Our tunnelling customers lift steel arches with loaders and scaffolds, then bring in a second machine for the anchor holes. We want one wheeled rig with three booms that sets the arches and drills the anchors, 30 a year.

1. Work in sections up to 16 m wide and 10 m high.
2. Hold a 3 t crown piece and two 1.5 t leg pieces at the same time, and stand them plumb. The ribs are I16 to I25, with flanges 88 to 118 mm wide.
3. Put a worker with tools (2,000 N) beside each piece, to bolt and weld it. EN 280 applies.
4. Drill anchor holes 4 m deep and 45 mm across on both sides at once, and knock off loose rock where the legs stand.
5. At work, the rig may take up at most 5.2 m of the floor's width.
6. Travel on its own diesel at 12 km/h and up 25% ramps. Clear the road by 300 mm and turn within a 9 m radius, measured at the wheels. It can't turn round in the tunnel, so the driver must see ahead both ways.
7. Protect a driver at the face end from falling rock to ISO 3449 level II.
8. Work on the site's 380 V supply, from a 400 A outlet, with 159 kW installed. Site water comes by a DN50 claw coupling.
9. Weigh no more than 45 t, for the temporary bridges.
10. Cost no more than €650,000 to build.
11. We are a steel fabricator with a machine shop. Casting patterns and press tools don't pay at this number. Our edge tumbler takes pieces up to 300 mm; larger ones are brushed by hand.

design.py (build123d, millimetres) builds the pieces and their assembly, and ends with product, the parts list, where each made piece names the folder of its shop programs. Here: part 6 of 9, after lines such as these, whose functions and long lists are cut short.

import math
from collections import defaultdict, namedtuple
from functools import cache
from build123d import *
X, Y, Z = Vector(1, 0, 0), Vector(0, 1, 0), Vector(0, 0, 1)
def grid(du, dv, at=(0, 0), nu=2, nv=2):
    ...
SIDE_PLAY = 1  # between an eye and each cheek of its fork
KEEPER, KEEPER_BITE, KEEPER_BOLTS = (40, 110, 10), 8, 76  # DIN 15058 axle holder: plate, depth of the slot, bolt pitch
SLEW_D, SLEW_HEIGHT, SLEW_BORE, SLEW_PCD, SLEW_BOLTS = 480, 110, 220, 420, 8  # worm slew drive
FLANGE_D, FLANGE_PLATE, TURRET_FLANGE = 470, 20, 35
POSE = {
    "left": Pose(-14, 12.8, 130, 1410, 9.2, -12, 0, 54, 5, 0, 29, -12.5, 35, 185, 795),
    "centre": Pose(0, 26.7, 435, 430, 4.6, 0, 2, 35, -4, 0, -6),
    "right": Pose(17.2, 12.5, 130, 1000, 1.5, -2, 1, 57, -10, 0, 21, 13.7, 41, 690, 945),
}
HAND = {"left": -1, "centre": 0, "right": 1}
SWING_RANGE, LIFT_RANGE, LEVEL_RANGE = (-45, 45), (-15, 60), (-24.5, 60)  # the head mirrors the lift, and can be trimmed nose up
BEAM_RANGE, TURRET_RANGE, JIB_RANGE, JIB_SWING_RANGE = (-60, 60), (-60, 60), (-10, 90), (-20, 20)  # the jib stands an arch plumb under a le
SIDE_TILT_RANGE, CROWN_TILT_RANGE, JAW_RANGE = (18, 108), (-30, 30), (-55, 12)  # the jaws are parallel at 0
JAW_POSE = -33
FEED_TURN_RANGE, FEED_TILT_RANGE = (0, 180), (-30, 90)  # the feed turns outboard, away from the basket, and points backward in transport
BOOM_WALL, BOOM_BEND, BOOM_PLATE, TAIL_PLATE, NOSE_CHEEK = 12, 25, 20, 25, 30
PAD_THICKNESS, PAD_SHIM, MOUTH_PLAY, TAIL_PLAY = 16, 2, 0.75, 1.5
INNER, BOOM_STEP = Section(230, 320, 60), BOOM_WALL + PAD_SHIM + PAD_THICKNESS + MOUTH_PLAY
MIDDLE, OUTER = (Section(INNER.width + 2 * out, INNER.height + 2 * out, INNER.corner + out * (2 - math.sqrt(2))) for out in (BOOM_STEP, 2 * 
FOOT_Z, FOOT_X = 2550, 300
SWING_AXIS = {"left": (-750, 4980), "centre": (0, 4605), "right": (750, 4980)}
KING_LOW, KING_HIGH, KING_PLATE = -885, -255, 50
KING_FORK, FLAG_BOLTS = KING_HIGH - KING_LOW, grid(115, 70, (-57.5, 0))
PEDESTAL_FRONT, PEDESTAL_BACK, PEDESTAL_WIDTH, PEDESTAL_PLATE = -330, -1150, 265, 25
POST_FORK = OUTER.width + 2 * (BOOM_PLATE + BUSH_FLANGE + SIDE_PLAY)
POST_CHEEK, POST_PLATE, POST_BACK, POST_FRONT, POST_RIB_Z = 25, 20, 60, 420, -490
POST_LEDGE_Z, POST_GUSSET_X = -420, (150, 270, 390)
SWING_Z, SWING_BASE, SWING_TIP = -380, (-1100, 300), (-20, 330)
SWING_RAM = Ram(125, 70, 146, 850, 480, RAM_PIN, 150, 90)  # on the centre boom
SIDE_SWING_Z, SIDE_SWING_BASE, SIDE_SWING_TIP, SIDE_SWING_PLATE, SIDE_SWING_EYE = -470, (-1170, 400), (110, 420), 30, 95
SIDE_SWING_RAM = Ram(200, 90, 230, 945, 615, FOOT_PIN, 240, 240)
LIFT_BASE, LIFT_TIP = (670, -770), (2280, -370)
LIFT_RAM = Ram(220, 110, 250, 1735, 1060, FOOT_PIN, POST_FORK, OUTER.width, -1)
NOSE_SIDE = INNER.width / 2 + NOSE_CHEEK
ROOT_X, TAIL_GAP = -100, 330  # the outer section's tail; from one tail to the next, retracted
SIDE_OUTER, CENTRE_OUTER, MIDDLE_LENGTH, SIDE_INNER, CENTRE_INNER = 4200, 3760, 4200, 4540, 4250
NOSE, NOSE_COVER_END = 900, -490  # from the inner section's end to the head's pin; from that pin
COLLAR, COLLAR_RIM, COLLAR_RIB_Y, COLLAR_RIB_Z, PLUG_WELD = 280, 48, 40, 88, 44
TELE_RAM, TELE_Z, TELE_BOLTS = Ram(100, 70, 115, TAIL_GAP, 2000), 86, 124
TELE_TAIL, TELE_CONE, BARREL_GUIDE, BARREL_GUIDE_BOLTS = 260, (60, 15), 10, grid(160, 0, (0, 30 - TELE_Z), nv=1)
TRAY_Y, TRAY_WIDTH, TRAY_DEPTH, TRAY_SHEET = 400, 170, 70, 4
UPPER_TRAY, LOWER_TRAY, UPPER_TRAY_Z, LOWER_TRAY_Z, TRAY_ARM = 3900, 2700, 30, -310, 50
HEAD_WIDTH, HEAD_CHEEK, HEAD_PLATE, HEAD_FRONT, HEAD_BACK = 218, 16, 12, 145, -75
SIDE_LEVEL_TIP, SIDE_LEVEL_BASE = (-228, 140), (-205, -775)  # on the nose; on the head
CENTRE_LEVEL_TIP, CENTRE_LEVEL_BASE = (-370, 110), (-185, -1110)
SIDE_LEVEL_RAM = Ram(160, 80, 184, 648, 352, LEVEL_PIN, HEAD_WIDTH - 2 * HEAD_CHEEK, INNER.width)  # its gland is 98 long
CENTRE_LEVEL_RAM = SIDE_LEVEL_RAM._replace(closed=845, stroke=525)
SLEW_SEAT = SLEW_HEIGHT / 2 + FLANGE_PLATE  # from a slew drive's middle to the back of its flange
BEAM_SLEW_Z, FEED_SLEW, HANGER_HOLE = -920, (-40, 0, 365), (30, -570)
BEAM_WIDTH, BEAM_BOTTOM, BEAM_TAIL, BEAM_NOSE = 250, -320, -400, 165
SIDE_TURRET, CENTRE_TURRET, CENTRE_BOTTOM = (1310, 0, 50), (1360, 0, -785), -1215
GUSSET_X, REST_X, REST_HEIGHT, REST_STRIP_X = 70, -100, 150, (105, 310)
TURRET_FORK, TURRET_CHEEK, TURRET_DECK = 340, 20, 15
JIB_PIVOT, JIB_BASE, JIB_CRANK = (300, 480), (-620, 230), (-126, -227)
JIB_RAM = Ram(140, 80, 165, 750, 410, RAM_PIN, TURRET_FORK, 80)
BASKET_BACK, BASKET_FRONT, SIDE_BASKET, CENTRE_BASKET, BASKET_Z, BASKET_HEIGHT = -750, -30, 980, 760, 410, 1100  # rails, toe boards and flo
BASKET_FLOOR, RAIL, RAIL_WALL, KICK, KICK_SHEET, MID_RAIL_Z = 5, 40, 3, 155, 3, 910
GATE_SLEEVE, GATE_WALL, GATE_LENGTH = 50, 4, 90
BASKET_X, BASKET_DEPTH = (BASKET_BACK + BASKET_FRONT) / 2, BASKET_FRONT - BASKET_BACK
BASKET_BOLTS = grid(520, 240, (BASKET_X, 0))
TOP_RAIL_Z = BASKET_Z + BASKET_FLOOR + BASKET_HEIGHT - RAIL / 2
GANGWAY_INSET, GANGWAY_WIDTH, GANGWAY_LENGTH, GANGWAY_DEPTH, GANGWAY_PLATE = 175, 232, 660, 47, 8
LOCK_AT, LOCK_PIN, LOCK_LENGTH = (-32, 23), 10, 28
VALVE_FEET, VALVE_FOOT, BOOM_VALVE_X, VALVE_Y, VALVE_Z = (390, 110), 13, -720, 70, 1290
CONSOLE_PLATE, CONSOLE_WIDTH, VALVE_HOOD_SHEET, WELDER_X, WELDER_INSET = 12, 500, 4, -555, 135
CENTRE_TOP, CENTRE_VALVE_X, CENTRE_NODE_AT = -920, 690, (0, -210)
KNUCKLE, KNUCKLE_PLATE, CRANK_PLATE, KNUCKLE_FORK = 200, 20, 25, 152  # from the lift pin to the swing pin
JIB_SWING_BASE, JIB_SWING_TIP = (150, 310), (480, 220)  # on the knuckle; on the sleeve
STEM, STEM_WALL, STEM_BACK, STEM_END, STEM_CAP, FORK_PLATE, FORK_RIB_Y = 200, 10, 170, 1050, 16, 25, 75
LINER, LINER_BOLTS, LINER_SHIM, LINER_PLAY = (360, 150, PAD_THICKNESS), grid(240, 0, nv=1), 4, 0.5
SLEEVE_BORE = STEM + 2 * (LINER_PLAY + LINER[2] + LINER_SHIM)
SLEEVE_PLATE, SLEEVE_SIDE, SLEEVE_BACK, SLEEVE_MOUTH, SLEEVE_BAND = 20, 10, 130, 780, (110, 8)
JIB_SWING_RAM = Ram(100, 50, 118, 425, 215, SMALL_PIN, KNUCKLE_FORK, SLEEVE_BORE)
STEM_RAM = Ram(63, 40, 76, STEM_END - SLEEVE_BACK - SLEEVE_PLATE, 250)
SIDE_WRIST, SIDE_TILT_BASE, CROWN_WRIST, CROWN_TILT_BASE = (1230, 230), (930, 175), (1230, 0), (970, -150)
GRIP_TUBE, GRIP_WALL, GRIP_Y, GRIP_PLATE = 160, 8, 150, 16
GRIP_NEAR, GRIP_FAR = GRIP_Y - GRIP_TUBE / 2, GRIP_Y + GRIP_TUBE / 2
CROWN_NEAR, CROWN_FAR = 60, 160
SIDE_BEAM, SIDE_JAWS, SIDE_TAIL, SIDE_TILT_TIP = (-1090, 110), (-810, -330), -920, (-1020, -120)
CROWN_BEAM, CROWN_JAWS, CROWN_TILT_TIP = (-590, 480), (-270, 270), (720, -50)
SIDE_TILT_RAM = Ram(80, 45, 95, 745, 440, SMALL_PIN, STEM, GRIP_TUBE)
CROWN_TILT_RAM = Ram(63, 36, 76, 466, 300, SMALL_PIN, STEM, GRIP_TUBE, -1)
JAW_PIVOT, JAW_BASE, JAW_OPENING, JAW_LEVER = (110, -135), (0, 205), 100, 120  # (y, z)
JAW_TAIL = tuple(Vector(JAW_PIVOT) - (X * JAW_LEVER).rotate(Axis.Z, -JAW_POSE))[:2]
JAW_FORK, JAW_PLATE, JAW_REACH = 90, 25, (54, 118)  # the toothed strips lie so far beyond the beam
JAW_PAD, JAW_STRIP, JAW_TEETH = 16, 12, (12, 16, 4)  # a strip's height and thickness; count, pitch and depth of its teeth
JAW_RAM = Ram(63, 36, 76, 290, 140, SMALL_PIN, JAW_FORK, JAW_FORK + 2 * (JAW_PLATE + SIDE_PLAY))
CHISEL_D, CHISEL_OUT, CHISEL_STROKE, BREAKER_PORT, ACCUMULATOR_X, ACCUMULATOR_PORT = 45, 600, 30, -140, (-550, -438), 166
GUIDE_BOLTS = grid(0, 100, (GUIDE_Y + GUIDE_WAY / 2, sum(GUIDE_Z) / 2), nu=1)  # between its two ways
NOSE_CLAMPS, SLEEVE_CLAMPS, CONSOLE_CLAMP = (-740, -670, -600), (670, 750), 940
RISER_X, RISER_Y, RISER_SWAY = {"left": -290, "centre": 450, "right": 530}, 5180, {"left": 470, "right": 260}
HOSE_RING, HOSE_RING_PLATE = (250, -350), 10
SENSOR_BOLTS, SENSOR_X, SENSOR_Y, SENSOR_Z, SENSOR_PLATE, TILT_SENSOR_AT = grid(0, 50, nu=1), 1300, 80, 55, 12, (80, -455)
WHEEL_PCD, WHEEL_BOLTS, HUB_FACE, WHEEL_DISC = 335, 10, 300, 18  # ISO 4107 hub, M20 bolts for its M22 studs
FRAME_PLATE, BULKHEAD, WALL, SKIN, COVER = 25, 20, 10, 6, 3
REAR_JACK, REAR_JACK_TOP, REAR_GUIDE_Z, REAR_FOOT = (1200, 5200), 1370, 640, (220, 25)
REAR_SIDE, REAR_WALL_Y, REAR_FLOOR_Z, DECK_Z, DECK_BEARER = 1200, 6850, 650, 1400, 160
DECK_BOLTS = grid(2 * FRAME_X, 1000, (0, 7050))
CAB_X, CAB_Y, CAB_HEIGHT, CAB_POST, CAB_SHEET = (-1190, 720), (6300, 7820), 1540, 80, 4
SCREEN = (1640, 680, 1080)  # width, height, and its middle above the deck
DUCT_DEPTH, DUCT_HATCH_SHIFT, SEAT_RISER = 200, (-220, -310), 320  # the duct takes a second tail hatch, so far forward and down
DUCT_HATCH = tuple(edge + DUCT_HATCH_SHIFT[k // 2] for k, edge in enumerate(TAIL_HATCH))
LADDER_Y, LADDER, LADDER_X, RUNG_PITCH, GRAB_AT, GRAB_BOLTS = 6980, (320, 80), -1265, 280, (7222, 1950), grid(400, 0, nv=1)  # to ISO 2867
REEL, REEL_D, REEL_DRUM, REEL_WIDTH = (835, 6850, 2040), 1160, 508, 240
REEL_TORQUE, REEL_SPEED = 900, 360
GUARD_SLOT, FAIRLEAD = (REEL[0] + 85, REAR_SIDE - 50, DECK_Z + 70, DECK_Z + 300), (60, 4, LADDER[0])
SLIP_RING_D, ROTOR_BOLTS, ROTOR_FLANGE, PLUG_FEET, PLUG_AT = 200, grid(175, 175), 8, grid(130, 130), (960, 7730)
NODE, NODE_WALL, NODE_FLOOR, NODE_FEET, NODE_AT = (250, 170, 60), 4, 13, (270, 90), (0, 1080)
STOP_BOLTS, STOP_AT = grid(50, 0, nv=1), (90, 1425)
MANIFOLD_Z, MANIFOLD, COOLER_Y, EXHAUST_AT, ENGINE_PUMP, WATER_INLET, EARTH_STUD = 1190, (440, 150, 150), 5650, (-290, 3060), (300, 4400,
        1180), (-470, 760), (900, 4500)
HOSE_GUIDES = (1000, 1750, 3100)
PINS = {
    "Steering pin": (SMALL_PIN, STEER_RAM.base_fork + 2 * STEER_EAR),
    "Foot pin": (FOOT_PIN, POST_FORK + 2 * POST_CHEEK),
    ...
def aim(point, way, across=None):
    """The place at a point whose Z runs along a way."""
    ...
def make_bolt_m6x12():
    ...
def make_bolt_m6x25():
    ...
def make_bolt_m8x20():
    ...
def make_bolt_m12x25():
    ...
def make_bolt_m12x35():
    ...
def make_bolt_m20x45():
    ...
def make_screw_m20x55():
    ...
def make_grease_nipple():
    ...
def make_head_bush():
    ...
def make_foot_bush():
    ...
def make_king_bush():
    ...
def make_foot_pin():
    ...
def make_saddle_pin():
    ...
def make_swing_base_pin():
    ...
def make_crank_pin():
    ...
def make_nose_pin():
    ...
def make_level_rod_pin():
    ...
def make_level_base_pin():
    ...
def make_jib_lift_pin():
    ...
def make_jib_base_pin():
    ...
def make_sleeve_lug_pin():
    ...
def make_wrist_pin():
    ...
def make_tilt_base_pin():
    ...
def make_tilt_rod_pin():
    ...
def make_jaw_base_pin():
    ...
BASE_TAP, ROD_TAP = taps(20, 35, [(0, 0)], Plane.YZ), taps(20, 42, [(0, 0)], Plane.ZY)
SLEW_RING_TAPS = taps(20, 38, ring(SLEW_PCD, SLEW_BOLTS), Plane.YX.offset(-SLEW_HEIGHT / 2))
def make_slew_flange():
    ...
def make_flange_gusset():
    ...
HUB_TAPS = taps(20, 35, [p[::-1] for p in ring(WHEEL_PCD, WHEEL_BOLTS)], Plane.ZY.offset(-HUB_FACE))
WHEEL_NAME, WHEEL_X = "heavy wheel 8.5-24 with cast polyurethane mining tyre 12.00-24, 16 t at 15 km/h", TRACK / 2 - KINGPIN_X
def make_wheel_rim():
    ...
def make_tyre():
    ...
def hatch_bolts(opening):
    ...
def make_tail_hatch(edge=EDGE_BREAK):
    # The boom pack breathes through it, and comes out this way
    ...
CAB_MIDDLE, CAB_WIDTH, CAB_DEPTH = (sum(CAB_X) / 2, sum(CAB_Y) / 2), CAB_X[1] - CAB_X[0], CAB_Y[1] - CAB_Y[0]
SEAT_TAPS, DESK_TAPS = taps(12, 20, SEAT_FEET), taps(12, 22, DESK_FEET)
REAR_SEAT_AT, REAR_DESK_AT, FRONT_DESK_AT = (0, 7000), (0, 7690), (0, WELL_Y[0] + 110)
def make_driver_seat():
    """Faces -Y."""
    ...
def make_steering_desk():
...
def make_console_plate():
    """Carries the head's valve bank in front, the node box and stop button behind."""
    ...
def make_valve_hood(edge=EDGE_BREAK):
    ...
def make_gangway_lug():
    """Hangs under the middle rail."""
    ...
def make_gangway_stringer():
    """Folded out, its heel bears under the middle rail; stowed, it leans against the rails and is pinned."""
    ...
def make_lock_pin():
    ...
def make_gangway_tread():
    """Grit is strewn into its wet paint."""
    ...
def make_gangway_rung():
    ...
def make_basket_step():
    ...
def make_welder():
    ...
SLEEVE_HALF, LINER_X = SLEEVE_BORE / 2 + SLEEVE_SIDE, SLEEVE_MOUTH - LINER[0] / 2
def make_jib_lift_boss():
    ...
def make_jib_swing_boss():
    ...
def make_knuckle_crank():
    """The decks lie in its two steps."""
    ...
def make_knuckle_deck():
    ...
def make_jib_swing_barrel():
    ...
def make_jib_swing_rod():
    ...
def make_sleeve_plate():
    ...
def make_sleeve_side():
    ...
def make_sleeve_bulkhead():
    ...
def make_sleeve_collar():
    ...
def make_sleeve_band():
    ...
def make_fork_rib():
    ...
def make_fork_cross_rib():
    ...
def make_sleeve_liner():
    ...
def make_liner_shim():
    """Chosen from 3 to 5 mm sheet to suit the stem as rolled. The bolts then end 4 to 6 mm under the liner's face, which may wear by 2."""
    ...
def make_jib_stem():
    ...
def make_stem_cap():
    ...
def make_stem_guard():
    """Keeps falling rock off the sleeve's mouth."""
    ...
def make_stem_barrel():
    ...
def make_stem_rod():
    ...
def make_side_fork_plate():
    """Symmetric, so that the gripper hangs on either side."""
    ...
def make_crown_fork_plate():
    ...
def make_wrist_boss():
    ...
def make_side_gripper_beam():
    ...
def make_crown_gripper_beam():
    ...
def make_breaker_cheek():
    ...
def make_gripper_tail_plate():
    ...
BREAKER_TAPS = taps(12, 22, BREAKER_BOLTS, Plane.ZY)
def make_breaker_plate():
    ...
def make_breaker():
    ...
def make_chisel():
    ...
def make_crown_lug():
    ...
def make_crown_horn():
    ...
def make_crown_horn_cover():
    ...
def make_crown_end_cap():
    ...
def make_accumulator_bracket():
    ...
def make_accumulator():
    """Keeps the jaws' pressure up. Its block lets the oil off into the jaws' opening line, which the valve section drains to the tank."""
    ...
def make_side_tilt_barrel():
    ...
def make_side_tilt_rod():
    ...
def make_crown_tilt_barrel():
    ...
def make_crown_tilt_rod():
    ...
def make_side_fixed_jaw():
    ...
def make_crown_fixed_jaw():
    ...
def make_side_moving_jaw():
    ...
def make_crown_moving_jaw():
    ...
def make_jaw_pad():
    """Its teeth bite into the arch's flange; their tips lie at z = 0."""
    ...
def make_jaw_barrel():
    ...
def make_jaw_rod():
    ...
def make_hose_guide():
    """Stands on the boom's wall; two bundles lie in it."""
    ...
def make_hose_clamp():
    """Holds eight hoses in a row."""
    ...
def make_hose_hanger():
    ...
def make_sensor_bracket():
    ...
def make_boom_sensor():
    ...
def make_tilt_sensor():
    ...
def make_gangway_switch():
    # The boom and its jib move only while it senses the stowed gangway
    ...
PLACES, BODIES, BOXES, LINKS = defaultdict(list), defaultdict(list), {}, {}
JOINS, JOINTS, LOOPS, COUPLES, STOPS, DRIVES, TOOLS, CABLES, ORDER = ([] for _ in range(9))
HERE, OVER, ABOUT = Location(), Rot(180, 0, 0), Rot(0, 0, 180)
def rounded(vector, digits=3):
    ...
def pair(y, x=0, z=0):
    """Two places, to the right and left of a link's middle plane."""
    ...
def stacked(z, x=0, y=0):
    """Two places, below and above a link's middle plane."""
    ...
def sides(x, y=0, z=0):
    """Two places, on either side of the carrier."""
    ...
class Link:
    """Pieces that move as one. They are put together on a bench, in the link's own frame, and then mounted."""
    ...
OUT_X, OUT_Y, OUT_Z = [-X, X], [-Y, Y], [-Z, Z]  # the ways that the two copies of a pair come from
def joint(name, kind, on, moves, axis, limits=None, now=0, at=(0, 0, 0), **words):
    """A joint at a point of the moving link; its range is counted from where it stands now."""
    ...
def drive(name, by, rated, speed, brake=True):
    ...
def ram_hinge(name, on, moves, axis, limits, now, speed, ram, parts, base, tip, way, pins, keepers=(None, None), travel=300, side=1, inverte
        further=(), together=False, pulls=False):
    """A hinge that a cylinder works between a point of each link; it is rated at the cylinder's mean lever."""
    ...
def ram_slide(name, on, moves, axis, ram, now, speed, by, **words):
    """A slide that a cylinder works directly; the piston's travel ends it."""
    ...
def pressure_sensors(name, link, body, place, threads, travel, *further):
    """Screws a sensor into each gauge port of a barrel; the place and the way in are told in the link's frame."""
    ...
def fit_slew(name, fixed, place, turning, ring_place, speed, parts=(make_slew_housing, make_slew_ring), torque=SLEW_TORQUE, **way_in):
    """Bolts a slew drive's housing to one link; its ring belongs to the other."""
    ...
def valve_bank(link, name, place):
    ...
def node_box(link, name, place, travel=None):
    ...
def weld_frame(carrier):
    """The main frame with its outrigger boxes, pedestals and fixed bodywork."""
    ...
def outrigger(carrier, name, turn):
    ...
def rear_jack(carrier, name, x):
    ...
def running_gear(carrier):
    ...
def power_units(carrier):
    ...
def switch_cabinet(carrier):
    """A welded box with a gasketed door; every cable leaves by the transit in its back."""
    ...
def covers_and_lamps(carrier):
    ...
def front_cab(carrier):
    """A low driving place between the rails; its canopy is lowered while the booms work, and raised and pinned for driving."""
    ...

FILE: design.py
def rear_cab(carrier):
    """The rear deck with the cable reel and the cab, whose doorway is on the side away from the reel."""
    cab = Link("rear cab", HERE, carrier.body)
    middle, hub = Pos(*CAB_MIDDLE, DECK_Z), aim(REEL, X, -Z)
    deck = cab.put(make_rear_deck, Pos(0, 0, DECK_Z - WALL / 2))
    cab.put(make_reel_stand, Pos(REEL) * Pos(FLANGE_PLATE / 2 - SLEW_SEAT, 0, 0), Z, deck)
    guard_y = REEL[1] + REEL_D / 2 + 80
    guard = cab.put(make_reel_guard, Pos(0, guard_y, 0), Z, deck)
    cab.put(make_fairlead_bar, [aim((REAR_SIDE - FAIRLEAD[2], guard_y + (WALL + FAIRLEAD[0]) / 2, z), X) for z in (GUARD_SLOT[2] - 5, GUARD_SLOT[3] + 5)], Y, guard)
    posts = cab.put(make_cab_post, [middle * Pos(*p) for p in grid(CAB_WIDTH - CAB_POST, CAB_DEPTH - CAB_POST)], Z, deck)
    ends = cab.put(make_cab_end_wall, [middle * p for p in pair((CAB_DEPTH + CAB_SHEET) / 2)], Z, posts + deck)
    walls = cab.put(make_cab_side_wall, [middle * p for p in sides((CAB_WIDTH + CAB_SHEET) / 2)], Z, posts)
    duct, ladder = middle * Pos(CAB_WIDTH / 2, 0, 0), Pos(LADDER_X, LADDER_Y, DECK_Z)
    cab.put(make_cab_duct, duct, Z, walls + deck)
    cab.put(make_seat_riser, Pos(*REAR_SEAT_AT, DECK_Z) * ABOUT, Z, deck, travel=CAB_HEIGHT + 60)
    stringers = cab.put(make_ladder_stringer, [ladder * p for p in pair((LADDER[0] + WALL) / 2)], -Z, deck)
    cab.put(make_fairlead_bar, [ladder * aim((0, -LADDER[0] / 2, -k * RUNG_PITCH - FAIRLEAD[0] / 2), Y) for k in (1, 2, 3)], -X, stringers)
    cab.put(make_cab_roof, middle * Pos(0, 0, CAB_HEIGHT), Z, posts)
    cab.put(make_windscreen, [middle * p for p in pair((CAB_DEPTH + SKIN) / 2 + CAB_SHEET, 0, SCREEN[2])], OUT_Y, ends, "glue")
    cab.put(make_side_glass, [middle * p for p in sides((CAB_WIDTH + SKIN) / 2 + CAB_SHEET)], OUT_X, walls, "glue")
    for x, way in zip(CAB_X, OUT_X):
        cab.unit(make_grab_handle, aim(Vector(x, *GRAB_AT) + way * CAB_SHEET, way, Z), way, make_bolt_m8x20, CAB_SHEET)
    cab.unit(make_mains_plug, Pos(*PLUG_AT, DECK_Z), Z, make_bolt_m8x20, WALL)

    reel = Link("cable reel", hub)
    core = reel.put(make_reel_hub, Pos(0, 0, SLEW_SEAT - FLANGE_PLATE / 2))
    cheek = reel.put(make_reel_cheek, Pos(0, 0, SLEW_SEAT - 4), Z, core)
    barrel = reel.put(make_reel_drum, Pos(0, 0, SLEW_SEAT), Z, cheek)
    reel.put(make_reel_cheek, Pos(0, 0, SLEW_SEAT + REEL_WIDTH + 4), Z, barrel)
    fit_slew("reel turn", cab, hub, reel, HERE, REEL_SPEED, (make_reel_drive_housing, make_reel_drive_ring), REEL_TORQUE)
    reel.mount(cab, Z, 500)
    reel.bolt_into(make_bolt_m20x45, HERE, SLEW_RING_TAPS, FLANGE_PLATE)
    seat = Pos(0, 0, -SLEW_HEIGHT / 2)
    cab.step([cab.copy(make_slip_ring_stator, hub * seat), reel.copy(make_slip_ring_rotor, seat)], X, 500)
    cab.bolt_into(make_bolt_m12x35, hub * seat, SLIP_RING_TAPS, FLANGE_PLATE)
    reel.bolts(make_bolt_m8x20, [(*p, SLEW_SEAT + ROTOR_FLANGE) for p in ROTOR_BOLTS], Z)
    cab.put(make_tail_hatch, duct * Pos(-DUCT_DEPTH - COVER / 2, *DUCT_HATCH_SHIFT) * Rot(0, 0, 90), -X, travel=CAB_WIDTH)
    cab.bolts(make_bolt_m6x12, [(duct * Pos(-DUCT_DEPTH - COVER, *p)).position for p in hatch_bolts(DUCT_HATCH)], -X)
    coil = reel.copy(make_trailing_cable, Pos(0, 0, SLEW_SEAT))
    reel.steps.append({"put": [coil], "in_place": "wound"})
    joint("reel turn", "hinge", cab, reel, Z)
    cab.unit(make_steering_desk, Pos(*REAR_DESK_AT, DECK_Z) * ABOUT, Z, make_bolt_m12x25, WALL, SEAT_RISER + 30, (Y * -700, X * -1700))
    seat = Pos(*REAR_SEAT_AT, DECK_Z + SEAT_RISER) * ABOUT
    cab.step([cab.copy(make_driver_seat, seat)], Z, 20, Y * -150, Z * 230, X * -1700)
    cab.bolt_into(make_bolt_m12x25, seat, SEAT_TAPS, WALL, travel=100, further=(Y * -400, X * -1700))
    cab.mount(carrier, Z, 200, Y * 200, Z * 1000)
    for x, y in DECK_BOLTS:
        cab.bolts(make_bolt_m12x25, [(x, y, DECK_Z)], Z, 800, (Y * (REAR_SEAT_AT[1] - y), X * -2000))


def carrier_of_rig():
    carrier = Link("carrier", HERE)
    carrier.steps = ORDER
    weld_frame(carrier)
    for name, turn in (("left", ABOUT), ("right", HERE)):
        outrigger(carrier, name, turn)
        rear_jack(carrier, name, HAND[name] * REAR_JACK[0])
    front_cab(carrier)
    for make, y, further in ((make_manifold, RISER_Y, (Y * -160, Z * -560, Y * 730, Z * -600)), (make_oil_cooler, COOLER_Y, (Y * -185, Z * -1000))):
        place = Pos(0, y, MANIFOLD_Z)  # both come up between the rails
        carrier.step([carrier.copy(make, place)], Z, 60, *further)
        carrier.bolt_into(make_bolt_m12x35, place, MANIFOLD_TAPS, BULKHEAD, travel=400, further=(Y * 300, Z * -600))
    wheels = running_gear(carrier)
    power_units(carrier)
    switch_cabinet(carrier)
    covers_and_lamps(carrier)
    for wheel in wheels:
        wheel.step([wheel.copy(make_wheel_rim, HERE), wheel.copy(make_tyre, Pos(WHEEL_X, 0, 0))], X, 500)
        wheel.bolt_into(make_bolt_m20x45, HERE, HUB_TAPS, WHEEL_DISC)
    return carrier


# ---------------------------------------------------------------- layout: booms


def side_swing_fork(name):
    """The places of the plates below and above a side boom's swing cylinder; on the left they are turned over."""
    half = (SIDE_SWING_RAM.base_fork + SIDE_SWING_PLATE) / 2
    return [Pos(0, 0, SIDE_SWING_Z) * p * (HERE if HAND[name] > 0 else OVER) for p in stacked(half)]


def pedestal(carrier, name, base):
    """Welded onto the carrier's pedestal base."""
    at = Pos(*SWING_AXIS[name], FOOT_Z) * Rot(0, 0, -90)
    webs = carrier.put(make_pedestal_web, [at * p for p in pair((PEDESTAL_WIDTH - PEDESTAL_PLATE) / 2)], Z, base)
    face = carrier.put(make_pedestal_face, [at * Pos(x - PEDESTAL_PLATE / 2, 0, 0) for x in (PEDESTAL_FRONT, PEDESTAL_BACK)], Z, base + webs)
    if HAND[name]:
        carrier.put(make_side_swing_lug, [at * p for p in side_swing_fork(name)], X * HAND[name], webs + face)
    else:
        carrier.put(make_swing_lug, [at * Pos(0, 0, SWING_Z) * p for p in stacked((SWING_RAM.base_fork + POST_PLATE) / 2)], Y, webs)
    carrier.put(make_pedestal_cap, at * Pos(0, 0, KING_HIGH + KING_PLATE / 2), Z, webs + face)


def swing_post(carrier, name):
    stand = Link(name + " pedestal", Pos(*SWING_AXIS[name], FOOT_Z) * Rot(0, 0, -90), carrier.body)
    stand.steps = carrier.steps
    post = Link(name + " post", stand.frame * Rot(0, 0, POSE[name].swing))
    middle = (0, 0, (KING_LOW + KING_HIGH) / 2)
    boss = post.put(make_king_boss, Pos(middle))
    decks = post.put(make_post_floor, Pos(0, 0, KING_LOW + 45), -Z, boss)
    if HAND[name]:
        decks += post.put(make_side_post_arm, side_swing_fork(name), Z, boss, travel=420)
    else:
        decks += post.put(make_post_arm, [Pos(0, 0, SWING_Z) * p for p in stacked((SWING_RAM.rod_fork + POST_PLATE) / 2)], Z, boss, travel=250)
    web = post.put(make_post_web, Pos(POST_FRONT + POST_PLATE / 2, 0, 0), X, decks)
    web += post.put(make_post_rib, Pos(POST_FRONT + POST_PLATE, 0, POST_RIB_Z), X, web)
    cheeks = post.put(make_post_cheek, pair((POST_FORK + POST_CHEEK) / 2), X, decks + web)
    if HAND[name]:
        inward, turn = Y * -HAND[name], ABOUT if HAND[name] > 0 else HERE
        places = [Pos(x, 0, POST_LEDGE_Z) * turn * Pos(0, POST_FORK / 2 + POST_CHEEK, 0) for x in POST_GUSSET_X]
        # A ledge on three tapered ribs stiffens the inboard cheek.
        ledge = post.put(make_sleeve_band, places[1] * Pos(0, SLEEVE_BAND[0] / 2, SLEEVE_BAND[1] / 2) * Rot(0, 0, 90), inward, cheeks)
        hanging = aim((0, 0, 0), -Y, -X) * Pos(0, -NOSE_SIDE, -UPPER_TRAY_Z)
        post.put(make_upper_tray_arm, [p * hanging for p in places], inward, cheeks + ledge)
    post.bushes(make_king_bush, boss, middle, Z, KING_FORK)
    post.mount(carrier, X, 700)
    top = KING_HIGH + KING_PLATE
    stand.put(make_king_pin, Pos(0, 0, top))
    stand.put(make_king_pin_flag, Pos(0, 0, top + KEEPER[2] / 2))
    stand.bolts(make_bolt_m12x25, [(*p, top + KEEPER[2]) for p in FLAG_BOLTS], Z)
    stand.put(make_grease_nipple, Pos(0, 0, top), travel=25)
    swing = (name + " swing", stand, post, Z, SWING_RANGE, POSE[name].swing, 4)
    if HAND[name]:
        base, tip = ((x, HAND[name] * y, SIDE_SWING_Z) for x, y in (SIDE_SWING_BASE, SIDE_SWING_TIP))
        ram_hinge(*swing, SIDE_SWING_RAM, (make_side_swing_barrel, make_side_swing_rod), base, tip, Y * HAND[name],
                  (make_nose_pin, make_nose_pin), (X, X), travel=400, pulls=True)
    else:
        ram_hinge(*swing, SWING_RAM, (make_swing_barrel, make_swing_rod),
                  (*SWING_BASE, SWING_Z), (*SWING_TIP, SWING_Z), (-X).rotate(Axis.Z, -POSE[name].swing), (make_swing_base_pin, make_crank_pin), travel=1400)
    valve_bank(stand, name + " valves", Pos(BOOM_VALVE_X, 0, top))
    return post


def boom_tube(link, shell, x=0):
    lower = link.put(shell, Pos(x, 0, 0) * OVER)
    return lower + link.put(shell, Pos(x, 0, 0), Z, lower)


def collar(link, tube, section, mouth, band, flange):
    """The bands are welded to the bare tube; a flange is then slid up to them from each end."""
    x = mouth - BOOM_PLATE - COLLAR / 2
    bands = link.put(band, Pos(x, 0, 0) * OVER, -Z, tube[:1]) + link.put(band, Pos(x, 0, 0), Z, tube[1:])
    link.put(flange, Pos(x - (COLLAR + BOOM_PLATE) / 2, 0, 0), -X, tube + bands, travel=mouth)
    for z in (-COLLAR_RIB_Z, COLLAR_RIB_Z):
        link.put(make_collar_rib, pair((section.width + BOOM_WALL + COLLAR_RIM) / 2, x, z), OUT_Y, bands)
    link.put(make_collar_rib, [p * Rot(90, 0, 0) for p in pair(COLLAR_RIB_Y, x, -(section.height + BOOM_WALL + COLLAR_RIM) / 2)], -Z, bands)
    return link.put(flange, Pos(mouth - BOOM_PLATE / 2, 0, 0), X, tube + bands)


PAD_LIES = aim((0, 0, 0), X, Y)  # lays a pad along X, its back toward Z


def telescope(name, outer, section, tail, mouth, inner, inner_section, tube, z, out):
    """Cylinder and tail pads of the section that slides; returns the step that nests it."""
    by = [inner.copy(make_telescope_barrel, Pos(0, 0, z)), outer.copy(make_telescope_rod, Pos(tail, 0, z))]
    inner.step(by, X, 7500)
    inner.bolt_into(make_bolt_m20x45, Pos(0, 0, z), TELE_TAPS, TAIL_PLATE)
    for walls, stations in TAIL_PADS.items():
        for place in (turn * p for turn in (HERE, OVER) for x in stations for p in wall_places(inner_section, walls, x)):
            inner.put(make_tail_pad if walls == "top" else make_small_tail_pad, place, place.z_axis.direction, tube, "press")
    ram_slide(name, outer, inner, X, TELE_RAM, out, 150, by)

    def nest():
        """The mouth's pads and their shims ride in on the sliding section."""
        pads = [(walls, turn * place) for turn in (HERE, OVER) for walls in MOUTH_BOLTS
                for place in wall_places(section, walls, mouth - BOOM_PLATE - COLLAR / 2, BOOM_WALL)]
        for walls, place in pads:
            shim, pad = (make_wear_pad_shim, make_wear_pad) if walls == "top" else (make_narrow_pad_shim, make_narrow_wear_pad)
            inner.step([outer.copy(pad, place * Pos(0, 0, -PAD_SHIM - PAD_THICKNESS / 2) * PAD_LIES)], place.z_axis.direction, 70)
            inner.step([outer.copy(shim, place * Pos(0, 0, -PAD_SHIM / 2))], place.z_axis.direction, 70)
        inner.mount(outer, X, MIDDLE_LENGTH + 200)
        outer.bolt_into(make_bolt_m20x45, Pos(tail, 0, z), BASE_TAP, TAIL_PLATE)
        for walls, place in pads:
            outer.bolts(make_bolt_m12x35, [(place * Pos(*p, 2 * BOOM_WALL)).position for p in MOUTH_BOLTS[walls]], place.z_axis.direction, 85)
    return nest


def boom(post, name):
    pose, centre = POSE[name], name == "centre"
    inboard, outboard = (ABOUT, 1) if name == "right" else (HERE, -1)
    mouth, reach = ROOT_X + (CENTRE_OUTER if centre else SIDE_OUTER), (CENTRE_INNER if centre else SIDE_INNER) + NOSE
    outer = Link(name + " outer boom", post.frame * Pos(FOOT_X, 0, 0) * Rot(0, -pose.lift, 0))
    middle = Link(name + " middle boom", outer.frame * Pos(ROOT_X + TAIL_GAP + pose.first, 0, 0))
    inner = Link(name + " inner boom", middle.frame * Pos(TAIL_GAP + pose.second, 0, 0))

    tube = boom_tube(outer, make_centre_outer_shell if centre else make_side_outer_shell, ROOT_X)
    collar(outer, tube, OUTER, mouth, make_outer_collar_band, make_outer_collar_flange)
    cheeks = outer.put(make_root_cheek, pair((OUTER.width + BOOM_PLATE) / 2), OUT_Y, tube)
    boss = outer.put(make_foot_boss, aim((0, 0, 0), Y), Y, cheeks)
    outer.put(make_root_plate, Pos(ROOT_X - TAIL_PLATE / 2, 0, 0), -X, tube)
    saddle = outer.put(make_saddle_cheek, pair((OUTER.width + BOOM_PLATE) / 2), OUT_Y, tube)
    outer.put(make_saddle_belly, HERE, -Z, saddle)
    if centre:
        arms = outer.put(make_lower_tray_arm, [Pos(x, 0, 0) for x in (1100, 1980, 3080)], Y, tube)
        outer.put(make_lower_chain_tray, Pos(mouth - 100, TRAY_Y, LOWER_TRAY_Z), Z, arms)
    else:
        guides = [Pos(x, 0, 0) * inboard * Pos(0, OUTER.width / 2, 0) for x in HOSE_GUIDES]
        outer.put(make_hose_guide, guides, Y * -outboard, tube)
    sensor_on(outer, name + " length sensor", make_boom_sensor, OUTER.width / 2, outboard, SENSOR_X, SENSOR_Z, tube)
    outer.bushes(make_foot_bush, boss, (0, 0, 0), Y, POST_FORK)

    middle_tube = boom_tube(middle, make_middle_shell)
    lip = collar(middle, middle_tube, MIDDLE, MIDDLE_LENGTH, make_middle_collar_band, make_middle_collar_flange)
    middle.put(make_middle_tail_plate, Pos(-TAIL_PLATE / 2, 0, 0), -X, middle_tube)
    if not centre:
        middle.put(make_hose_hanger, Pos(MIDDLE_LENGTH + HOSE_RING_PLATE / 2, 0, 0) * inboard, X, lip)

    tube = boom_tube(inner, make_centre_inner_shell if centre else make_side_inner_shell)
    inner.put(make_inner_tail_plate, Pos(-TAIL_PLATE / 2, 0, 0), -X, tube)
    inner.put(make_inner_end_plate, Pos(reach - NOSE + BOOM_WALL / 2, 0, 0), X, tube)
    cheeks = inner.put(make_centre_nose_cheek if centre else make_side_nose_cheek, pair((INNER.width + NOSE_CHEEK) / 2, reach), OUT_Y, tube)
    inner.put(make_nose_cover, Pos(reach, 0, (INNER.height - BOOM_WALL) / 2), Z, cheeks)
    if centre:
        arms = inner.put(make_upper_tray_arm, [Pos(reach - x, 0, 0) for x in (580, 1020)], Y, cheeks)
        inner.put(make_upper_chain_tray, Pos(reach - 60, TRAY_Y, UPPER_TRAY_Z), Z, arms)
    else:
        clamps = [Pos(reach + x, 0, 0) * inboard * Pos(0, NOSE_SIDE, 0) for x in NOSE_CLAMPS]
        inner.put(make_hose_clamp, clamps, Y * -outboard, cheeks)
    sensor_on(inner, name + " wire anchor", None, NOSE_SIDE, outboard, reach - NOSE / 2, SENSOR_Z, cheeks)
    inner.put(make_barrel_guide, Pos(-TAIL_PLATE - BARREL_GUIDE / 2, 0, 0), -X)
    inner.bolts(make_bolt_m8x20, [(-TAIL_PLATE - BARREL_GUIDE, *p) for p in BARREL_GUIDE_BOLTS], -X)
    if not centre:
        close_clamps(outer, guides, GUIDE_BOLTS)
        close_clamps(inner, clamps)

    nest_middle = telescope(name + " first stage", outer, OUTER, ROOT_X, mouth, middle, MIDDLE, middle_tube, -TELE_Z, pose.first)
    nest_inner = telescope(name + " second stage", middle, MIDDLE, 0, MIDDLE_LENGTH, inner, INNER, tube, TELE_Z, pose.second)
    nest_inner()
    nest_middle()
    out = HAND[name] or 1
    ram_hinge(name + " lift", post, outer, -Y, LIFT_RANGE, pose.lift, 2, LIFT_RAM, (make_lift_barrel, make_lift_rod),
              (LIFT_BASE[0], 0, LIFT_BASE[1]), (LIFT_TIP[0], 0, LIFT_TIP[1]), (-0.35, 0, -1), (make_foot_pin, make_saddle_pin), (-X,
                      Z), travel=1100, side=-out, together=True)
    post.pin(make_foot_pin, (FOOT_X, 0, 0), Y * out, -Z)
    barrel = LINKS[name + " lift barrel"]
    pressure_sensors(name + " lift", post, barrel.body, post.frame.inverse() * barrel.frame, LIFT_GAUGE_TAPS, LIFT_RAM.tube / 2, X * 1500)
    nose = Link(name + " nose", inner.frame * Pos(reach, 0, 0), inner.body)
    nose.steps = post.steps
    return nose


# ---------------------------------------------------------------- layout: heads, baskets, jibs and grippers


def flange(link, centre, way, to, width=None):
    """A slew drive's flange on the given side of its middle, with gussets down the walls of a box of that width."""
    seat = Pos(centre) * aim(way * SLEW_SEAT, -way)
    plate = link.put(make_slew_flange, seat * Pos(0, 0, FLANGE_PLATE / 2), -way, to)
    for turn in (HERE, ABOUT) if width else ():
        places = [seat * turn * Pos(x, width / 2, 0) for x in (-GUSSET_X, GUSSET_X)]
        link.put(make_flange_gusset, places, places[0].y_axis.direction, plate + to)
    return plate

def hang_head(name, nose, head, boss, ram, parts, base, tip, way):
    """Pins a head into the boom's nose, with its levelling cylinder; the tilt sensor sits inside its box.

    The controller trims the head by that sensor, and stops the lift if its two channels differ or the head leans over 10 degrees."""
    inward = Y * (-HAND[name] or 1)
    seat = aim(Vector(TILT_SENSOR_AT[0], 0, TILT_SENSOR_AT[1]) - inward * HEAD_INSIDE, inward)
    Link(name + " tilt sensor", head.frame * seat, head.body)
    head.unit(make_tilt_sensor, seat, inward, make_bolt_m6x25, HEAD_CHEEK, 75, (X * 200,))
    head.bushes(make_foot_bush, boss, (0, 0, 0), Y, INNER.width)
    head.mount(nose, X, 600)
    nose.pin(make_nose_pin, (0, 0, 0), Y, -X, 2 * NOSE_SIDE)
    ram_hinge(name + " levelling", nose, head, Y, LEVEL_RANGE, POSE[name].lift - POSE[name].pitch, 2, ram, parts,
              (base[0], 0, base[1]), (tip[0], 0, tip[1]), way, (make_level_base_pin, make_level_rod_pin),
              travel=105, further=((-160, 0, -150), (-80, 0, -280)), side=-HAND[name] or 1, inverted=True)
    # Oil in two hoses couples head and lift: the lift cylinder's self-levelling valve sends 17 % of what that cylinder displaces (24 % on the centre
    # boom) to the levelling cylinder. This alone keeps the basket within 4 degrees over the whole lift, where EN 280 allows 5
    COUPLES.append({"follows": name + " levelling", "drive": name + " lift", "ratio": 1, "cable": True})


def centre_head(nose, name):
    pose = POSE[name]
    head = Link(name + " head", nose.frame * Rot(0, pose.lift - pose.pitch, 0))
    inside = head.put(make_centre_head_bottom, Pos(0, 0, CENTRE_BOTTOM + HEAD_PLATE / 2))
    inside += head.put(make_centre_head_wall, [Pos(HEAD_BACK + HEAD_PLATE / 2, 0, 0), Pos(HEAD_FRONT - HEAD_PLATE / 2, 0, 0)], Z, inside)
    inside += head.put(make_centre_head_nose, Pos(CENTRE_TURRET[0] + BEAM_NOSE - HEAD_PLATE / 2, 0, 0), X, inside)
    # A second nose plate closes the box where its top steps up to the turret's flange
    step = head.put(make_centre_head_nose, Pos(CENTRE_TURRET[0] - BEAM_NOSE + HEAD_PLATE / 2, 0, 0), Z, inside)
    inside += step + head.put(make_centre_head_top, Pos(0, 0, CENTRE_TOP - HEAD_PLATE / 2), Z, inside + step)
    cheeks = head.put(make_centre_head_cheek, pair((HEAD_WIDTH - HEAD_CHEEK) / 2), OUT_Y, inside)
    boss = head.put(make_nose_boss, aim((0, 0, 0), Y), Y, cheeks)
    seat = flange(head, CENTRE_TURRET, -Z, cheeks + step, HEAD_WIDTH)
    head.put(make_nose_gusset, [Pos(CENTRE_TURRET) * p for p in pair(50, BEAM_NOSE, -SLEW_SEAT)], X, inside + seat)
    rest = head.put(make_head_rest, Pos(REST_X, 0, CENTRE_BOTTOM - REST_HEIGHT), -Z, inside)
    flat = Rot(0, 90, 0) * Pos(-make_head_beam_nose().center())  # the rest's foot is the same blank as a side head's nose
    head.put(make_head_beam_nose, Pos(REST_X, 0, CENTRE_BOTTOM - REST_HEIGHT - HEAD_PLATE / 2) * flat, -Z, rest)
    shelf = Pos(CENTRE_VALVE_X, 0, CENTRE_TOP + CONSOLE_PLATE)
    head.put(make_centre_valve_shelf, shelf * Pos(0, 0, -CONSOLE_PLATE / 2), Z, cheeks)
    valve_bank(head, name + " head valves", shelf)
    node_box(head, name + " head node", shelf * Pos(*CENTRE_NODE_AT))
    hang_head(name, nose, head, boss, CENTRE_LEVEL_RAM, (make_centre_level_barrel, make_centre_level_rod), CENTRE_LEVEL_BASE, CENTRE_LEVEL_TIP, -X - Z * 0.7)
    return head, head


def side_head(nose, name):
    pose = POSE[name]
    hanger = Link(name + " hanger", nose.frame * Rot(0, pose.lift - pose.pitch, 0))
    right, left = pair((HEAD_WIDTH - HEAD_CHEEK) / 2)
    cheeks = hanger.put(make_hanger_cheek, right)
    walls = hanger.put(make_hanger_wall, [Pos(HEAD_BACK + HEAD_PLATE / 2, 0, 0), Pos(HEAD_FRONT - HEAD_PLATE / 2, 0, 0)], Y, cheeks)
    cheeks += hanger.put(make_hanger_cheek, left, Y, walls)
    boss = hanger.put(make_nose_boss, aim((0, 0, 0), Y), Y, cheeks)
    flange(hanger, (0, 0, BEAM_SLEW_Z), Z, cheeks + walls, HEAD_WIDTH)
    flange(hanger, FEED_SLEW, -Z, cheeks + walls)

    beam = Link(name + " head beam", hanger.frame * Pos(0, 0, BEAM_SLEW_Z) * Rot(0, 0, pose.beam))
    bottom = beam.put(make_head_beam_bottom, Pos(0, 0, BEAM_BOTTOM + HEAD_PLATE / 2))
    walls = beam.put(make_head_beam_side, pair((BEAM_WIDTH - HEAD_PLATE) / 2), OUT_Y, bottom)
    top = beam.put(make_head_beam_top, Pos(0, 0, -SLEW_SEAT - HEAD_PLATE / 2), Z, walls)
    # Two gussets close the box where its top steps up to the turret's flange; the hoses pass between them
    step = Pos(SIDE_TURRET) * Pos(HEAD_PLATE / 2 - BEAM_NOSE, 0, -SLEW_SEAT)
    knees = beam.put(make_flange_gusset, [step * turn * Pos(0, -BEAM_INSIDE, 0) for turn in (HERE, ABOUT)], Z, walls + top)
    front = beam.put(make_head_beam_nose, Pos(SIDE_TURRET[0] + BEAM_NOSE - HEAD_PLATE / 2, 0, 0), X, walls + bottom)
    beam.put(make_head_beam_tail, HERE, Z, walls)
    # The beam lies on two ribs in transport.
    beam.put(make_collar_rib, [Pos(x, 0, BEAM_BOTTOM - HEAD_PLATE / 2) * Rot(0, 0, 90) for x in REST_STRIP_X], -Z, bottom)
    for centre in ((0, 0, 0), SIDE_TURRET):
        front += flange(beam, centre, -Z, walls + knees, BEAM_WIDTH)
    beam.put(make_nose_gusset, [Pos(SIDE_TURRET) * p for p in pair(50, BEAM_NOSE, -SLEW_SEAT)], X, front)
    fit_slew(name + " head slew", beam, HERE, hanger, Pos(0, 0, BEAM_SLEW_Z), 5, travel=350, singly=True)
    beam.mount(hanger, -Z, 300)
    hanger.bolt_into(make_bolt_m20x45, Pos(0, 0, BEAM_SLEW_Z), SLEW_RING_TAPS, FLANGE_PLATE, singly=True)
    joint(name + " head slew", "hinge", hanger, beam, Z, BEAM_RANGE, pose.beam)
    bracket = Link(name + " positioner", hanger.frame * Pos(FEED_SLEW) * Rot(0, 0, pose.feed_turn))
    fit_slew(name + " feed turn", hanger, Pos(FEED_SLEW) * Rot(0, 0, -90 * HAND[name]), bracket, HERE, 8, singly=True)
    joint(name + " feed turn", "hinge", hanger, bracket, Z, sorted(HAND[name] * end for end in FEED_TURN_RANGE), pose.feed_turn)
    hang_head(name, nose, hanger, boss, SIDE_LEVEL_RAM, (make_side_level_barrel, make_side_level_rod), SIDE_LEVEL_BASE, SIDE_LEVEL_TIP, -X)
    beam.steps = hanger.steps
    return hanger, beam


def turret_on(beam, name):
    centre = Pos(CENTRE_TURRET if name == "centre" else SIDE_TURRET)
    turret = Link(name + " turret", beam.frame * centre * Rot(0, 0, POSE[name].turret))
    base = turret.put(make_turret_flange, Pos(0, 0, TURRET_SEAT - TURRET_FLANGE / 2))
    ribs = turret.put(make_turret_rib, [Pos(x, 0, 0) for x in (-85, 85)], Z, base)
    cheeks = turret.put(make_turret_cheek, pair((TURRET_FORK + TURRET_CHEEK) / 2), OUT_Y, base + ribs)
    turret.put(make_turret_deck, Pos(0, 0, BASKET_Z - TURRET_DECK / 2), Z, cheeks)
    fit_slew(name + " turret slew", beam, centre * ABOUT, turret, HERE, 5, travel=450, singly=True)
    turret.mount(beam, Z, 300)
    turret.bolt_into(make_screw_m20x55, HERE, SLEW_RING_TAPS, TURRET_FLANGE, travel=600)
    joint(name + " turret slew", "hinge", beam, turret, Z, TURRET_RANGE, POSE[name].turret)
    return turret


def drop_gate(basket, name, y):
    """The outboard middle rail slides up its posts to let a worker in, and falls shut by its weight."""
    gate = Link(name + " gate", basket.frame * Pos(BASKET_X, y, MID_RAIL_Z + RAIL / 2))
    bar = gate.put(make_gate_bar, aim(((RAIL + GATE_SLEEVE - BASKET_DEPTH) / 2, 0, RAIL / 2 + 10), X))
    sleeves = gate.put(make_gate_sleeve, sides((BASKET_DEPTH - RAIL) / 2), OUT_X, bar)
    gate.mount(basket, Z, BASKET_HEIGHT)
    return gate, sleeves[0]


def basket_on(turret, name):
    out, entry = HAND[name] or 1, HAND[name] or -1
    width, make_floor, make_rail = ((SIDE_BASKET, make_side_basket_floor, make_side_basket_rail) if HAND[name] else
                                    (CENTRE_BASKET, make_centre_basket_floor, make_centre_basket_rail))
    make_kick, across = (make_side_kick_plate, HERE) if HAND[name] else (make_short_kick_plate, Rot(0, 0, 90) * Pos(-BASKET_X, 0, 0))
    basket = Link(name + " basket", turret.frame, turret.body)
    deck, side = BASKET_Z + BASKET_FLOOR, (width - RAIL) / 2
    corners = grid(BASKET_DEPTH - RAIL, 2 * side, (BASKET_X, 0))
    floor = basket.put(make_floor, Pos(0, 0, BASKET_Z))
    posts = basket.put(make_basket_post, [Pos(*p, deck) for p in corners], Z, floor)
    long_rails, short_rails = [], []
    for z in (MID_RAIL_Z, TOP_RAIL_Z):
        long_rails += basket.put(make_rail, [aim((x, RAIL / 2 - side, z), Y) for x, _ in corners[::2]], OUT_X, posts)
        for s in (-1, 1) if z == TOP_RAIL_Z else (-entry,):
            short_rails += basket.put(make_basket_short_rail, aim((BASKET_BACK + RAIL, s * side, z), X), Y * s, posts)
        if z == MID_RAIL_Z:
            gate, sleeve = drop_gate(basket, name, entry * side)
    rise = TOP_RAIL_Z - MID_RAIL_Z - RAIL - GATE_LENGTH
    joint(name + " gate lift", "slide", turret, gate, Z, (0, rise), at=((BASKET_DEPTH - RAIL) / 2, 0, GATE_LENGTH / 2), holds_by="hand")
    STOPS.extend({"joint": name + " gate lift", "at": end, "between": [sleeve, rail]} for end, rail in zip((0, rise), long_rails[::2]))
    basket.put(make_basket_post_cap, [Pos(*p, deck + BASKET_HEIGHT + KICK_SHEET / 2) for p in corners], Z, posts)
    basket.put(make_harness_eye, Pos(BASKET_BACK + RAIL / 2, entry * (RAIL / 2 - side), deck + 2 * KICK) * (HERE if entry > 0 else ABOUT), Y * entry, posts)
    for x in (BASKET_X - BASKET_DEPTH / 6, BASKET_X + BASKET_DEPTH / 6) if HAND[name] else (BASKET_X,):
        basket.put(make_basket_bar, Pos(x, -entry * (side - RAIL / 2 - 3), 0), Z, short_rails)
    basket.put(make_kick, [Pos(BASKET_X + s * (BASKET_DEPTH + KICK_SHEET) / 2, 0, 0) * across for s in (-1, 1)], OUT_X, posts + floor)
    basket.put(make_short_kick_plate, pair((width + KICK_SHEET) / 2), OUT_Y, posts + floor)
    hinge = Pos(BASKET_FRONT + GANGWAY_DEPTH, out * (GANGWAY_INSET - width / 2), MID_RAIL_Z - RAIL / 2 - GANGWAY_DEPTH)
    basket.put(make_gangway_lug, [hinge * p for p in pair((GANGWAY_WIDTH + GANGWAY_PLATE) / 2 + SIDE_PLAY)], -Z, long_rails)
    root = Vector(BASKET_FRONT - RAIL + SENSOR_PLATE / 2, hinge.position.Y - out * 40, MID_RAIL_Z + RAIL / 2)
    basket.put(make_sensor_bracket, Pos(root) * Rot(90, 0, 0), -X, long_rails)
    switch = aim(root + Vector(SENSOR_PLATE / 2, 0, SENSOR_Y), X, Z)
    if HAND[name]:
        console = Pos(BASKET_FRONT, out * VALVE_Y, 0)
        plate = basket.put(make_console_plate, console * Pos(CONSOLE_PLATE / 2, 0, 0), X, long_rails)
        basket.put(make_valve_hood, console * Pos(0, 0, TOP_RAIL_Z + 60), Z, plate)
        clamp = console * aim((CONSOLE_PLATE, 0, CONSOLE_CLAMP), Y, Z)
        basket.put(make_hose_clamp, clamp, X, plate)
        basket.put(make_basket_step, Pos(BASKET_X - 100, out * (side - 15), BASKET_Z), -Z, floor)
        close_clamps(basket, [clamp])
        node_box(basket, name + " head node", console * aim((0, *NODE_AT), -X))
        button = console * aim((0, *STOP_AT), -X)
    else:
        basket.put(make_sensor_bracket, Pos(BASKET_FRONT + SENSOR_PLATE / 2, STOP_AT[0], STOP_AT[1] + SENSOR_Y) * Rot(-90, 0, 0), X, long_rails)
        button = aim((BASKET_FRONT, *STOP_AT), -X)
    welder = Pos(WELDER_X, width / 2 - WELDER_INSET, deck)
    basket.unit(make_gangway_switch, switch, X, make_bolt_m6x25, SENSOR_PLATE)
    basket.unit(make_stop_button, button, -X, make_bolt_m6x25, CONSOLE_PLATE)
    if HAND[name]:
        valve_bank(basket, name + " head valves", console * aim((CONSOLE_PLATE, 0, VALVE_Z), X))
    basket.unit(make_welder, welder, Z, make_bolt_m8x20, BASKET_FLOOR, BASKET_HEIGHT + 50)
    for unit, place in ((" stop", button), (" welder", welder), (" gangway switch", switch)):
        Link(name + unit, basket.frame * place, basket.body)
    basket.mount(turret, Z, 400)
    basket.bolts(make_bolt_m12x25, [(*p, deck) for p in BASKET_BOLTS], Z)

    gangway = Link(name + " gangway", turret.frame * hinge)
    tread = gangway.put(make_gangway_tread, Pos(KICK_SHEET / 2 - GANGWAY_DEPTH, 0, 0))
    rungs = [aim((KICK_SHEET + RAIL / 2 - GANGWAY_DEPTH, GANGWAY_PLATE - GANGWAY_WIDTH / 2, GANGWAY_LENGTH * k / 3 - RAIL / 2), Y) for k in (1, 2, 3)]
    gangway.put(make_gangway_rung, rungs, X, tread)
    stringers = gangway.put(make_gangway_stringer, pair((GANGWAY_WIDTH - GANGWAY_PLATE) / 2), OUT_Y, tread)
    gangway.mount(turret, X, 200)
    turret.pin(make_tilt_base_pin, hinge.position, Y * -out)
    lock = Link(name + " gangway lock", gangway.frame * aim((LOCK_AT[0], -out * PINS["Tilt base pin"][1] / 2, LOCK_AT[1]), Y * -out))
    lock.steps, drawn = turret.steps, LOCK_LENGTH + 10
    pin = lock.put(make_lock_pin)
    joint(name + " gangway unlock", "slide", turret, lock, Z, (0, drawn), loose=True)
    joint(name + " gangway fold", "hinge", turret, gangway, Y, (0, 90), holds_by=[*pin, stringers[out < 0]],
            after={name + " gangway unlock": drawn, name + " jib lift": -POSE[name].jib})
    STOPS.append({"joint": name + " gangway fold", "at": 0, "between": [tread[0], long_rails[3]]})
    STOPS.append({"joint": name + " gangway fold", "at": 90, "between": [stringers[0], long_rails[1]]})


def jib_on(turret, name):
    """The left jib is the right one turned over, so that its gripper hangs outboard."""
    pose, flip = POSE[name], OVER if name == "left" else HERE
    knuckle = Link(name + " knuckle", turret.frame * Pos(JIB_PIVOT[0], 0, JIB_PIVOT[1]) * Rot(0, -pose.jib, 0))
    lift_boss = knuckle.put(make_jib_lift_boss, aim((0, 0, 0), Y))
    cranks = knuckle.put(make_knuckle_crank, pair((JIB_RAM.rod_fork + CRANK_PLATE) / 2), OUT_Y, lift_boss, travel=200)
    decks = knuckle.put(make_knuckle_deck, [p * flip for p in stacked((KNUCKLE_FORK + KNUCKLE_PLATE) / 2)], OUT_Z, cranks)
    swing_boss = knuckle.put(make_jib_swing_boss, Pos(KNUCKLE, 0, 0), Z, decks)
    knuckle.bushes(make_head_bush, lift_boss, (0, 0, 0), Y, TURRET_FORK)
    knuckle.bushes(make_foot_bush, swing_boss, (KNUCKLE, 0, 0), Z, SLEEVE_BORE)
    ram_hinge(name + " jib lift", turret, knuckle, -Y, JIB_RANGE, pose.jib, 5, JIB_RAM, (make_jib_barrel, make_jib_rod),
              (JIB_BASE[0], 0, JIB_BASE[1]), (JIB_CRANK[0], 0, JIB_CRANK[1]), (-X).rotate(Axis.Y, pose.jib), (make_jib_base_pin,
                      make_crank_pin), travel=1200, together=True)
    turret.pin(make_jib_lift_pin, (JIB_PIVOT[0], 0, JIB_PIVOT[1]), Y, -X)

    sleeve = Link(name + " jib sleeve", knuckle.frame * Pos(KNUCKLE, 0, 0) * flip * Rot(0, 0, pose.jib_swing))
    stem = Link(name + " jib stem", sleeve.frame * Pos(pose.jib_out, 0, 0))
    back = sleeve.put(make_sleeve_bulkhead, Pos(SLEEVE_BACK + SLEEVE_PLATE / 2, 0, 0))
    walls = sleeve.put(make_sleeve_side, pair((SLEEVE_BORE + SLEEVE_SIDE) / 2), OUT_Y, back)
    walls += sleeve.put(make_sleeve_plate, stacked((SLEEVE_BORE + SLEEVE_PLATE) / 2), OUT_Z, back + walls)
    sleeve.put(make_sleeve_collar, Pos(SLEEVE_MOUTH - HEAD_PLATE / 2, 0, 0), X, walls)
    sleeve.put(make_sleeve_band, stacked(SLEEVE_BORE / 2 + SLEEVE_PLATE + SLEEVE_BAND[1] / 2, SLEEVE_MOUTH / 2), OUT_Z, walls)
    inboard = -1 if HAND[name] else 1
    clamps = [Pos(x, inboard * SLEEVE_HALF, 0) * (OVER if HAND[name] else HERE) for x in SLEEVE_CLAMPS]
    sleeve.put(make_hose_clamp, clamps, Y * inboard, walls[:2])
    close_clamps(sleeve, clamps)
    for way, wall, bolt in [(w, SLEEVE_PLATE, make_bolt_m12x35) for w in OUT_Z] + [(w, SLEEVE_SIDE, make_bolt_m12x25) for w in OUT_Y]:
        sleeve.put(make_liner_shim, aim(X * LINER_X + way * ((SLEEVE_BORE - LINER_SHIM) / 2), way), X)
        sleeve.put(make_sleeve_liner, aim(X * LINER_X + way * ((SLEEVE_BORE - LINER[2]) / 2 - LINER_SHIM), way) * PAD_LIES, X)
        sleeve.bolts(bolt, [X * (LINER_X + x) + way * (SLEEVE_BORE / 2 + wall) for x, _ in LINER_BOLTS], way)
    base, end = Pos(SLEEVE_BACK + SLEEVE_PLATE, 0, 0), Pos(STEM_END, 0, 0)
    by = [sleeve.copy(make_stem_barrel, base), stem.copy(make_stem_rod, end)]
    sleeve.step(by, X, SLEEVE_MOUTH)
    sleeve.bolt_into(make_bolt_m20x45, base, BASE_TAP, SLEEVE_PLATE)
    tube = stem.put(make_jib_stem, aim((STEM_BACK, 0, 0), X))
    tube += stem.put(make_stem_cap, Pos(STEM_END + STEM_CAP / 2, 0, 0), X, tube)
    forks = stem.put(make_crown_fork_plate if name == "centre" else make_side_fork_plate, stacked((STEM + FORK_PLATE) / 2), OUT_Z, tube)
    stem.put(make_stem_guard, flip * Pos(SLEEVE_MOUTH + 130, 0, -STEM / 2 - FORK_PLATE), X, forks)
    for turn in (HERE, OVER):
        ribs = stem.put(make_fork_rib, [turn * p for p in pair(FORK_RIB_Y, STEM_END - 90, STEM / 2 + FORK_PLATE)], X, forks)
        stem.put(make_fork_cross_rib, turn * Pos(STEM_END + 50, 0, STEM / 2 + FORK_PLATE), turn.z_axis.direction, forks + ribs)
    stem.mount(sleeve, X, STEM_END)
    stem.bolt_into(make_bolt_m20x45, end, ROD_TAP, STEM_CAP)
    sleeve.mount(turret, X, 300)
    stem.steps, up = sleeve.steps, flip.z_axis.direction
    sleeve.pin(make_nose_pin, (0, 0, 0), -up, X, SLEEVE_BORE + 2 * SLEEVE_PLATE)
    ram_hinge(name + " jib swing", knuckle, sleeve, Z, JIB_SWING_RANGE, pose.jib_swing, 5, JIB_SWING_RAM, (make_jib_swing_barrel, make_jib_swing_rod),
              (flip * Pos(*JIB_SWING_BASE)).position, JIB_SWING_TIP, Y, (make_tilt_rod_pin, make_sleeve_lug_pin), side=-up.Z)
    ram_slide(name + " jib telescope", sleeve, stem, X, STEM_RAM, pose.jib_out, 80, by)
    return stem


def jaw_pads(pad_y, turn):
    """The places of a jaw's two toothed strips."""
    return [Pos(0, pad_y, 0) * turn * p for p in pair((JAW_REACH[1] - JAW_REACH[0] - JAW_STRIP) / 2, 0, -JAW_OPENING / 2)]


def jaw_on(gripper, name, make_jaw, x, pad_y, side):
    jaw = Link(name, gripper.frame * Pos(x, *JAW_PIVOT) * Rot(JAW_POSE, 0, 0))
    below, behind = (way.rotate(Axis.X, -JAW_POSE) for way in (-Z, -Y))
    back = Pos(0, -JAW_PIVOT[0], -JAW_PIVOT[1])
    heel, tip = (back * p for p in jaw_pads(pad_y, HERE))
    pad = jaw.put(make_jaw_pad, heel)
    plates = jaw.put(make_jaw, [back * p for p in sides((JAW_RAM.rod_fork + JAW_PLATE) / 2)], -Z, pad)
    jaw.put(make_jaw_pad, tip, Z, plates)
    jaw.mount(gripper, below, 200)
    jaw.pin(make_tilt_rod_pin, (0, 0, 0), X * side, further=(below * 300,))
    ram_hinge(name + " grip", gripper, jaw, X, JAW_RANGE, JAW_POSE, 10, JAW_RAM, (make_jaw_barrel, make_jaw_rod),
              (x, *JAW_BASE), (back * Pos(0, *JAW_TAIL)).position, behind, (make_jaw_base_pin, make_tilt_rod_pin), side=side)


def gripper_on(stem, name):
    pose, crown = POSE[name], name == "centre"
    wrist, (start, end), stations = (CROWN_WRIST, CROWN_BEAM, CROWN_JAWS) if crown else (SIDE_WRIST, SIDE_BEAM, SIDE_JAWS)
    near, far, make_fixed, make_moving = (CROWN_NEAR, CROWN_FAR, make_crown_fixed_jaw, make_crown_moving_jaw) if crown else (GRIP_NEAR, GRIP_FAR,
            make_side_fixed_jaw, make_side_moving_jaw)
    middle, pad_y = (near + far) / 2, far + sum(JAW_REACH) / 2
    gripper = Link(name + " gripper", stem.frame * Pos(*wrist) * Rot(0, 0, -pose.tilt - 90 * crown))
    beam = gripper.put(make_crown_gripper_beam if crown else make_side_gripper_beam, aim((start, middle, 0), X))
    for x in stations:
        plates = gripper.put(make_fixed, [Pos(x, 0, 0) * p for p in sides((JAW_FORK + JAW_PLATE) / 2)], X, beam, travel=end - x + 100)
        gripper.put(make_jaw_pad, [Pos(x, 0, 0) * p for p in jaw_pads(pad_y, OVER)], -Z, plates)
    faces = stacked((GRIP_TUBE + GRIP_PLATE) / 2)
    lugs = gripper.put(make_crown_lug if crown else make_breaker_cheek, faces, OUT_Z, beam)
    horns = gripper.put(make_crown_horn if crown else make_gripper_tail_plate, faces, OUT_Z, beam)
    boss = gripper.put(make_wrist_boss, HERE, Z, lugs)
    if crown:
        gripper.put(make_crown_horn_cover, Pos(end + 125, 76, 0) * Rot(0, 0, -37), Y, horns)
        gripper.put(make_crown_end_cap, Pos(start - 4, middle, 0), -X, beam)
        gripper.put(make_accumulator_bracket, Pos(0, 0, 4), -Y, beam)
        for x in ACCUMULATOR_X:
            gripper.unit(make_accumulator, aim((x, 0, 0), -Z), -Z, make_bolt_m12x25, 8)
    else:
        nose = Pos(end, GRIP_Y, 0)
        gripper.put(make_breaker_plate, nose * Pos(GRIP_PLATE / 2, 0, 0), X, beam + lugs)
        chisel = Link(name + " chisel", gripper.frame * nose)
        by = [gripper.copy(make_breaker, nose), chisel.copy(make_chisel, HERE)]
        gripper.step(by, -X, end - start + CHISEL_OUT + 50)
        gripper.bolt_into(make_bolt_m12x35, nose, BREAKER_TAPS, GRIP_PLATE)
        joint(name + " breaker", "slide", gripper, chisel, X, (-CHISEL_STROKE, 0))
        drive(name + " breaker", by, 6500, 500, brake=False)
    gripper.bushes(make_head_bush, boss, (0, 0, 0), Z, STEM)
    for k, x in enumerate(stations):
        jaw_on(gripper, f"{name} jaw {k + 1}", make_moving, x, pad_y, 1 - 2 * k)
    side = 1 if name == "left" else -1
    tilt = ((CROWN_TILT_RANGE, pose.tilt, 8, CROWN_TILT_RAM, (make_crown_tilt_barrel, make_crown_tilt_rod), CROWN_TILT_BASE, CROWN_TILT_TIP) if crown else
            (SIDE_TILT_RANGE, pose.tilt, 8, SIDE_TILT_RAM, (make_side_tilt_barrel, make_side_tilt_rod), SIDE_TILT_BASE, SIDE_TILT_TIP))
    ram_hinge(name + " gripper tilt", stem, gripper, -Z, *tilt, -Y, (make_tilt_base_pin, make_tilt_rod_pin), travel=500, side=-side, together=True)
    stem.pin(make_wrist_pin, wrist, Z * side, -X if crown else -Y)
    TOOLS.append({"on": beam[0], "at": rounded(gripper.at((sum(stations) / 2, pad_y, 0))), "payload_kg": 3000 if crown else 1500})
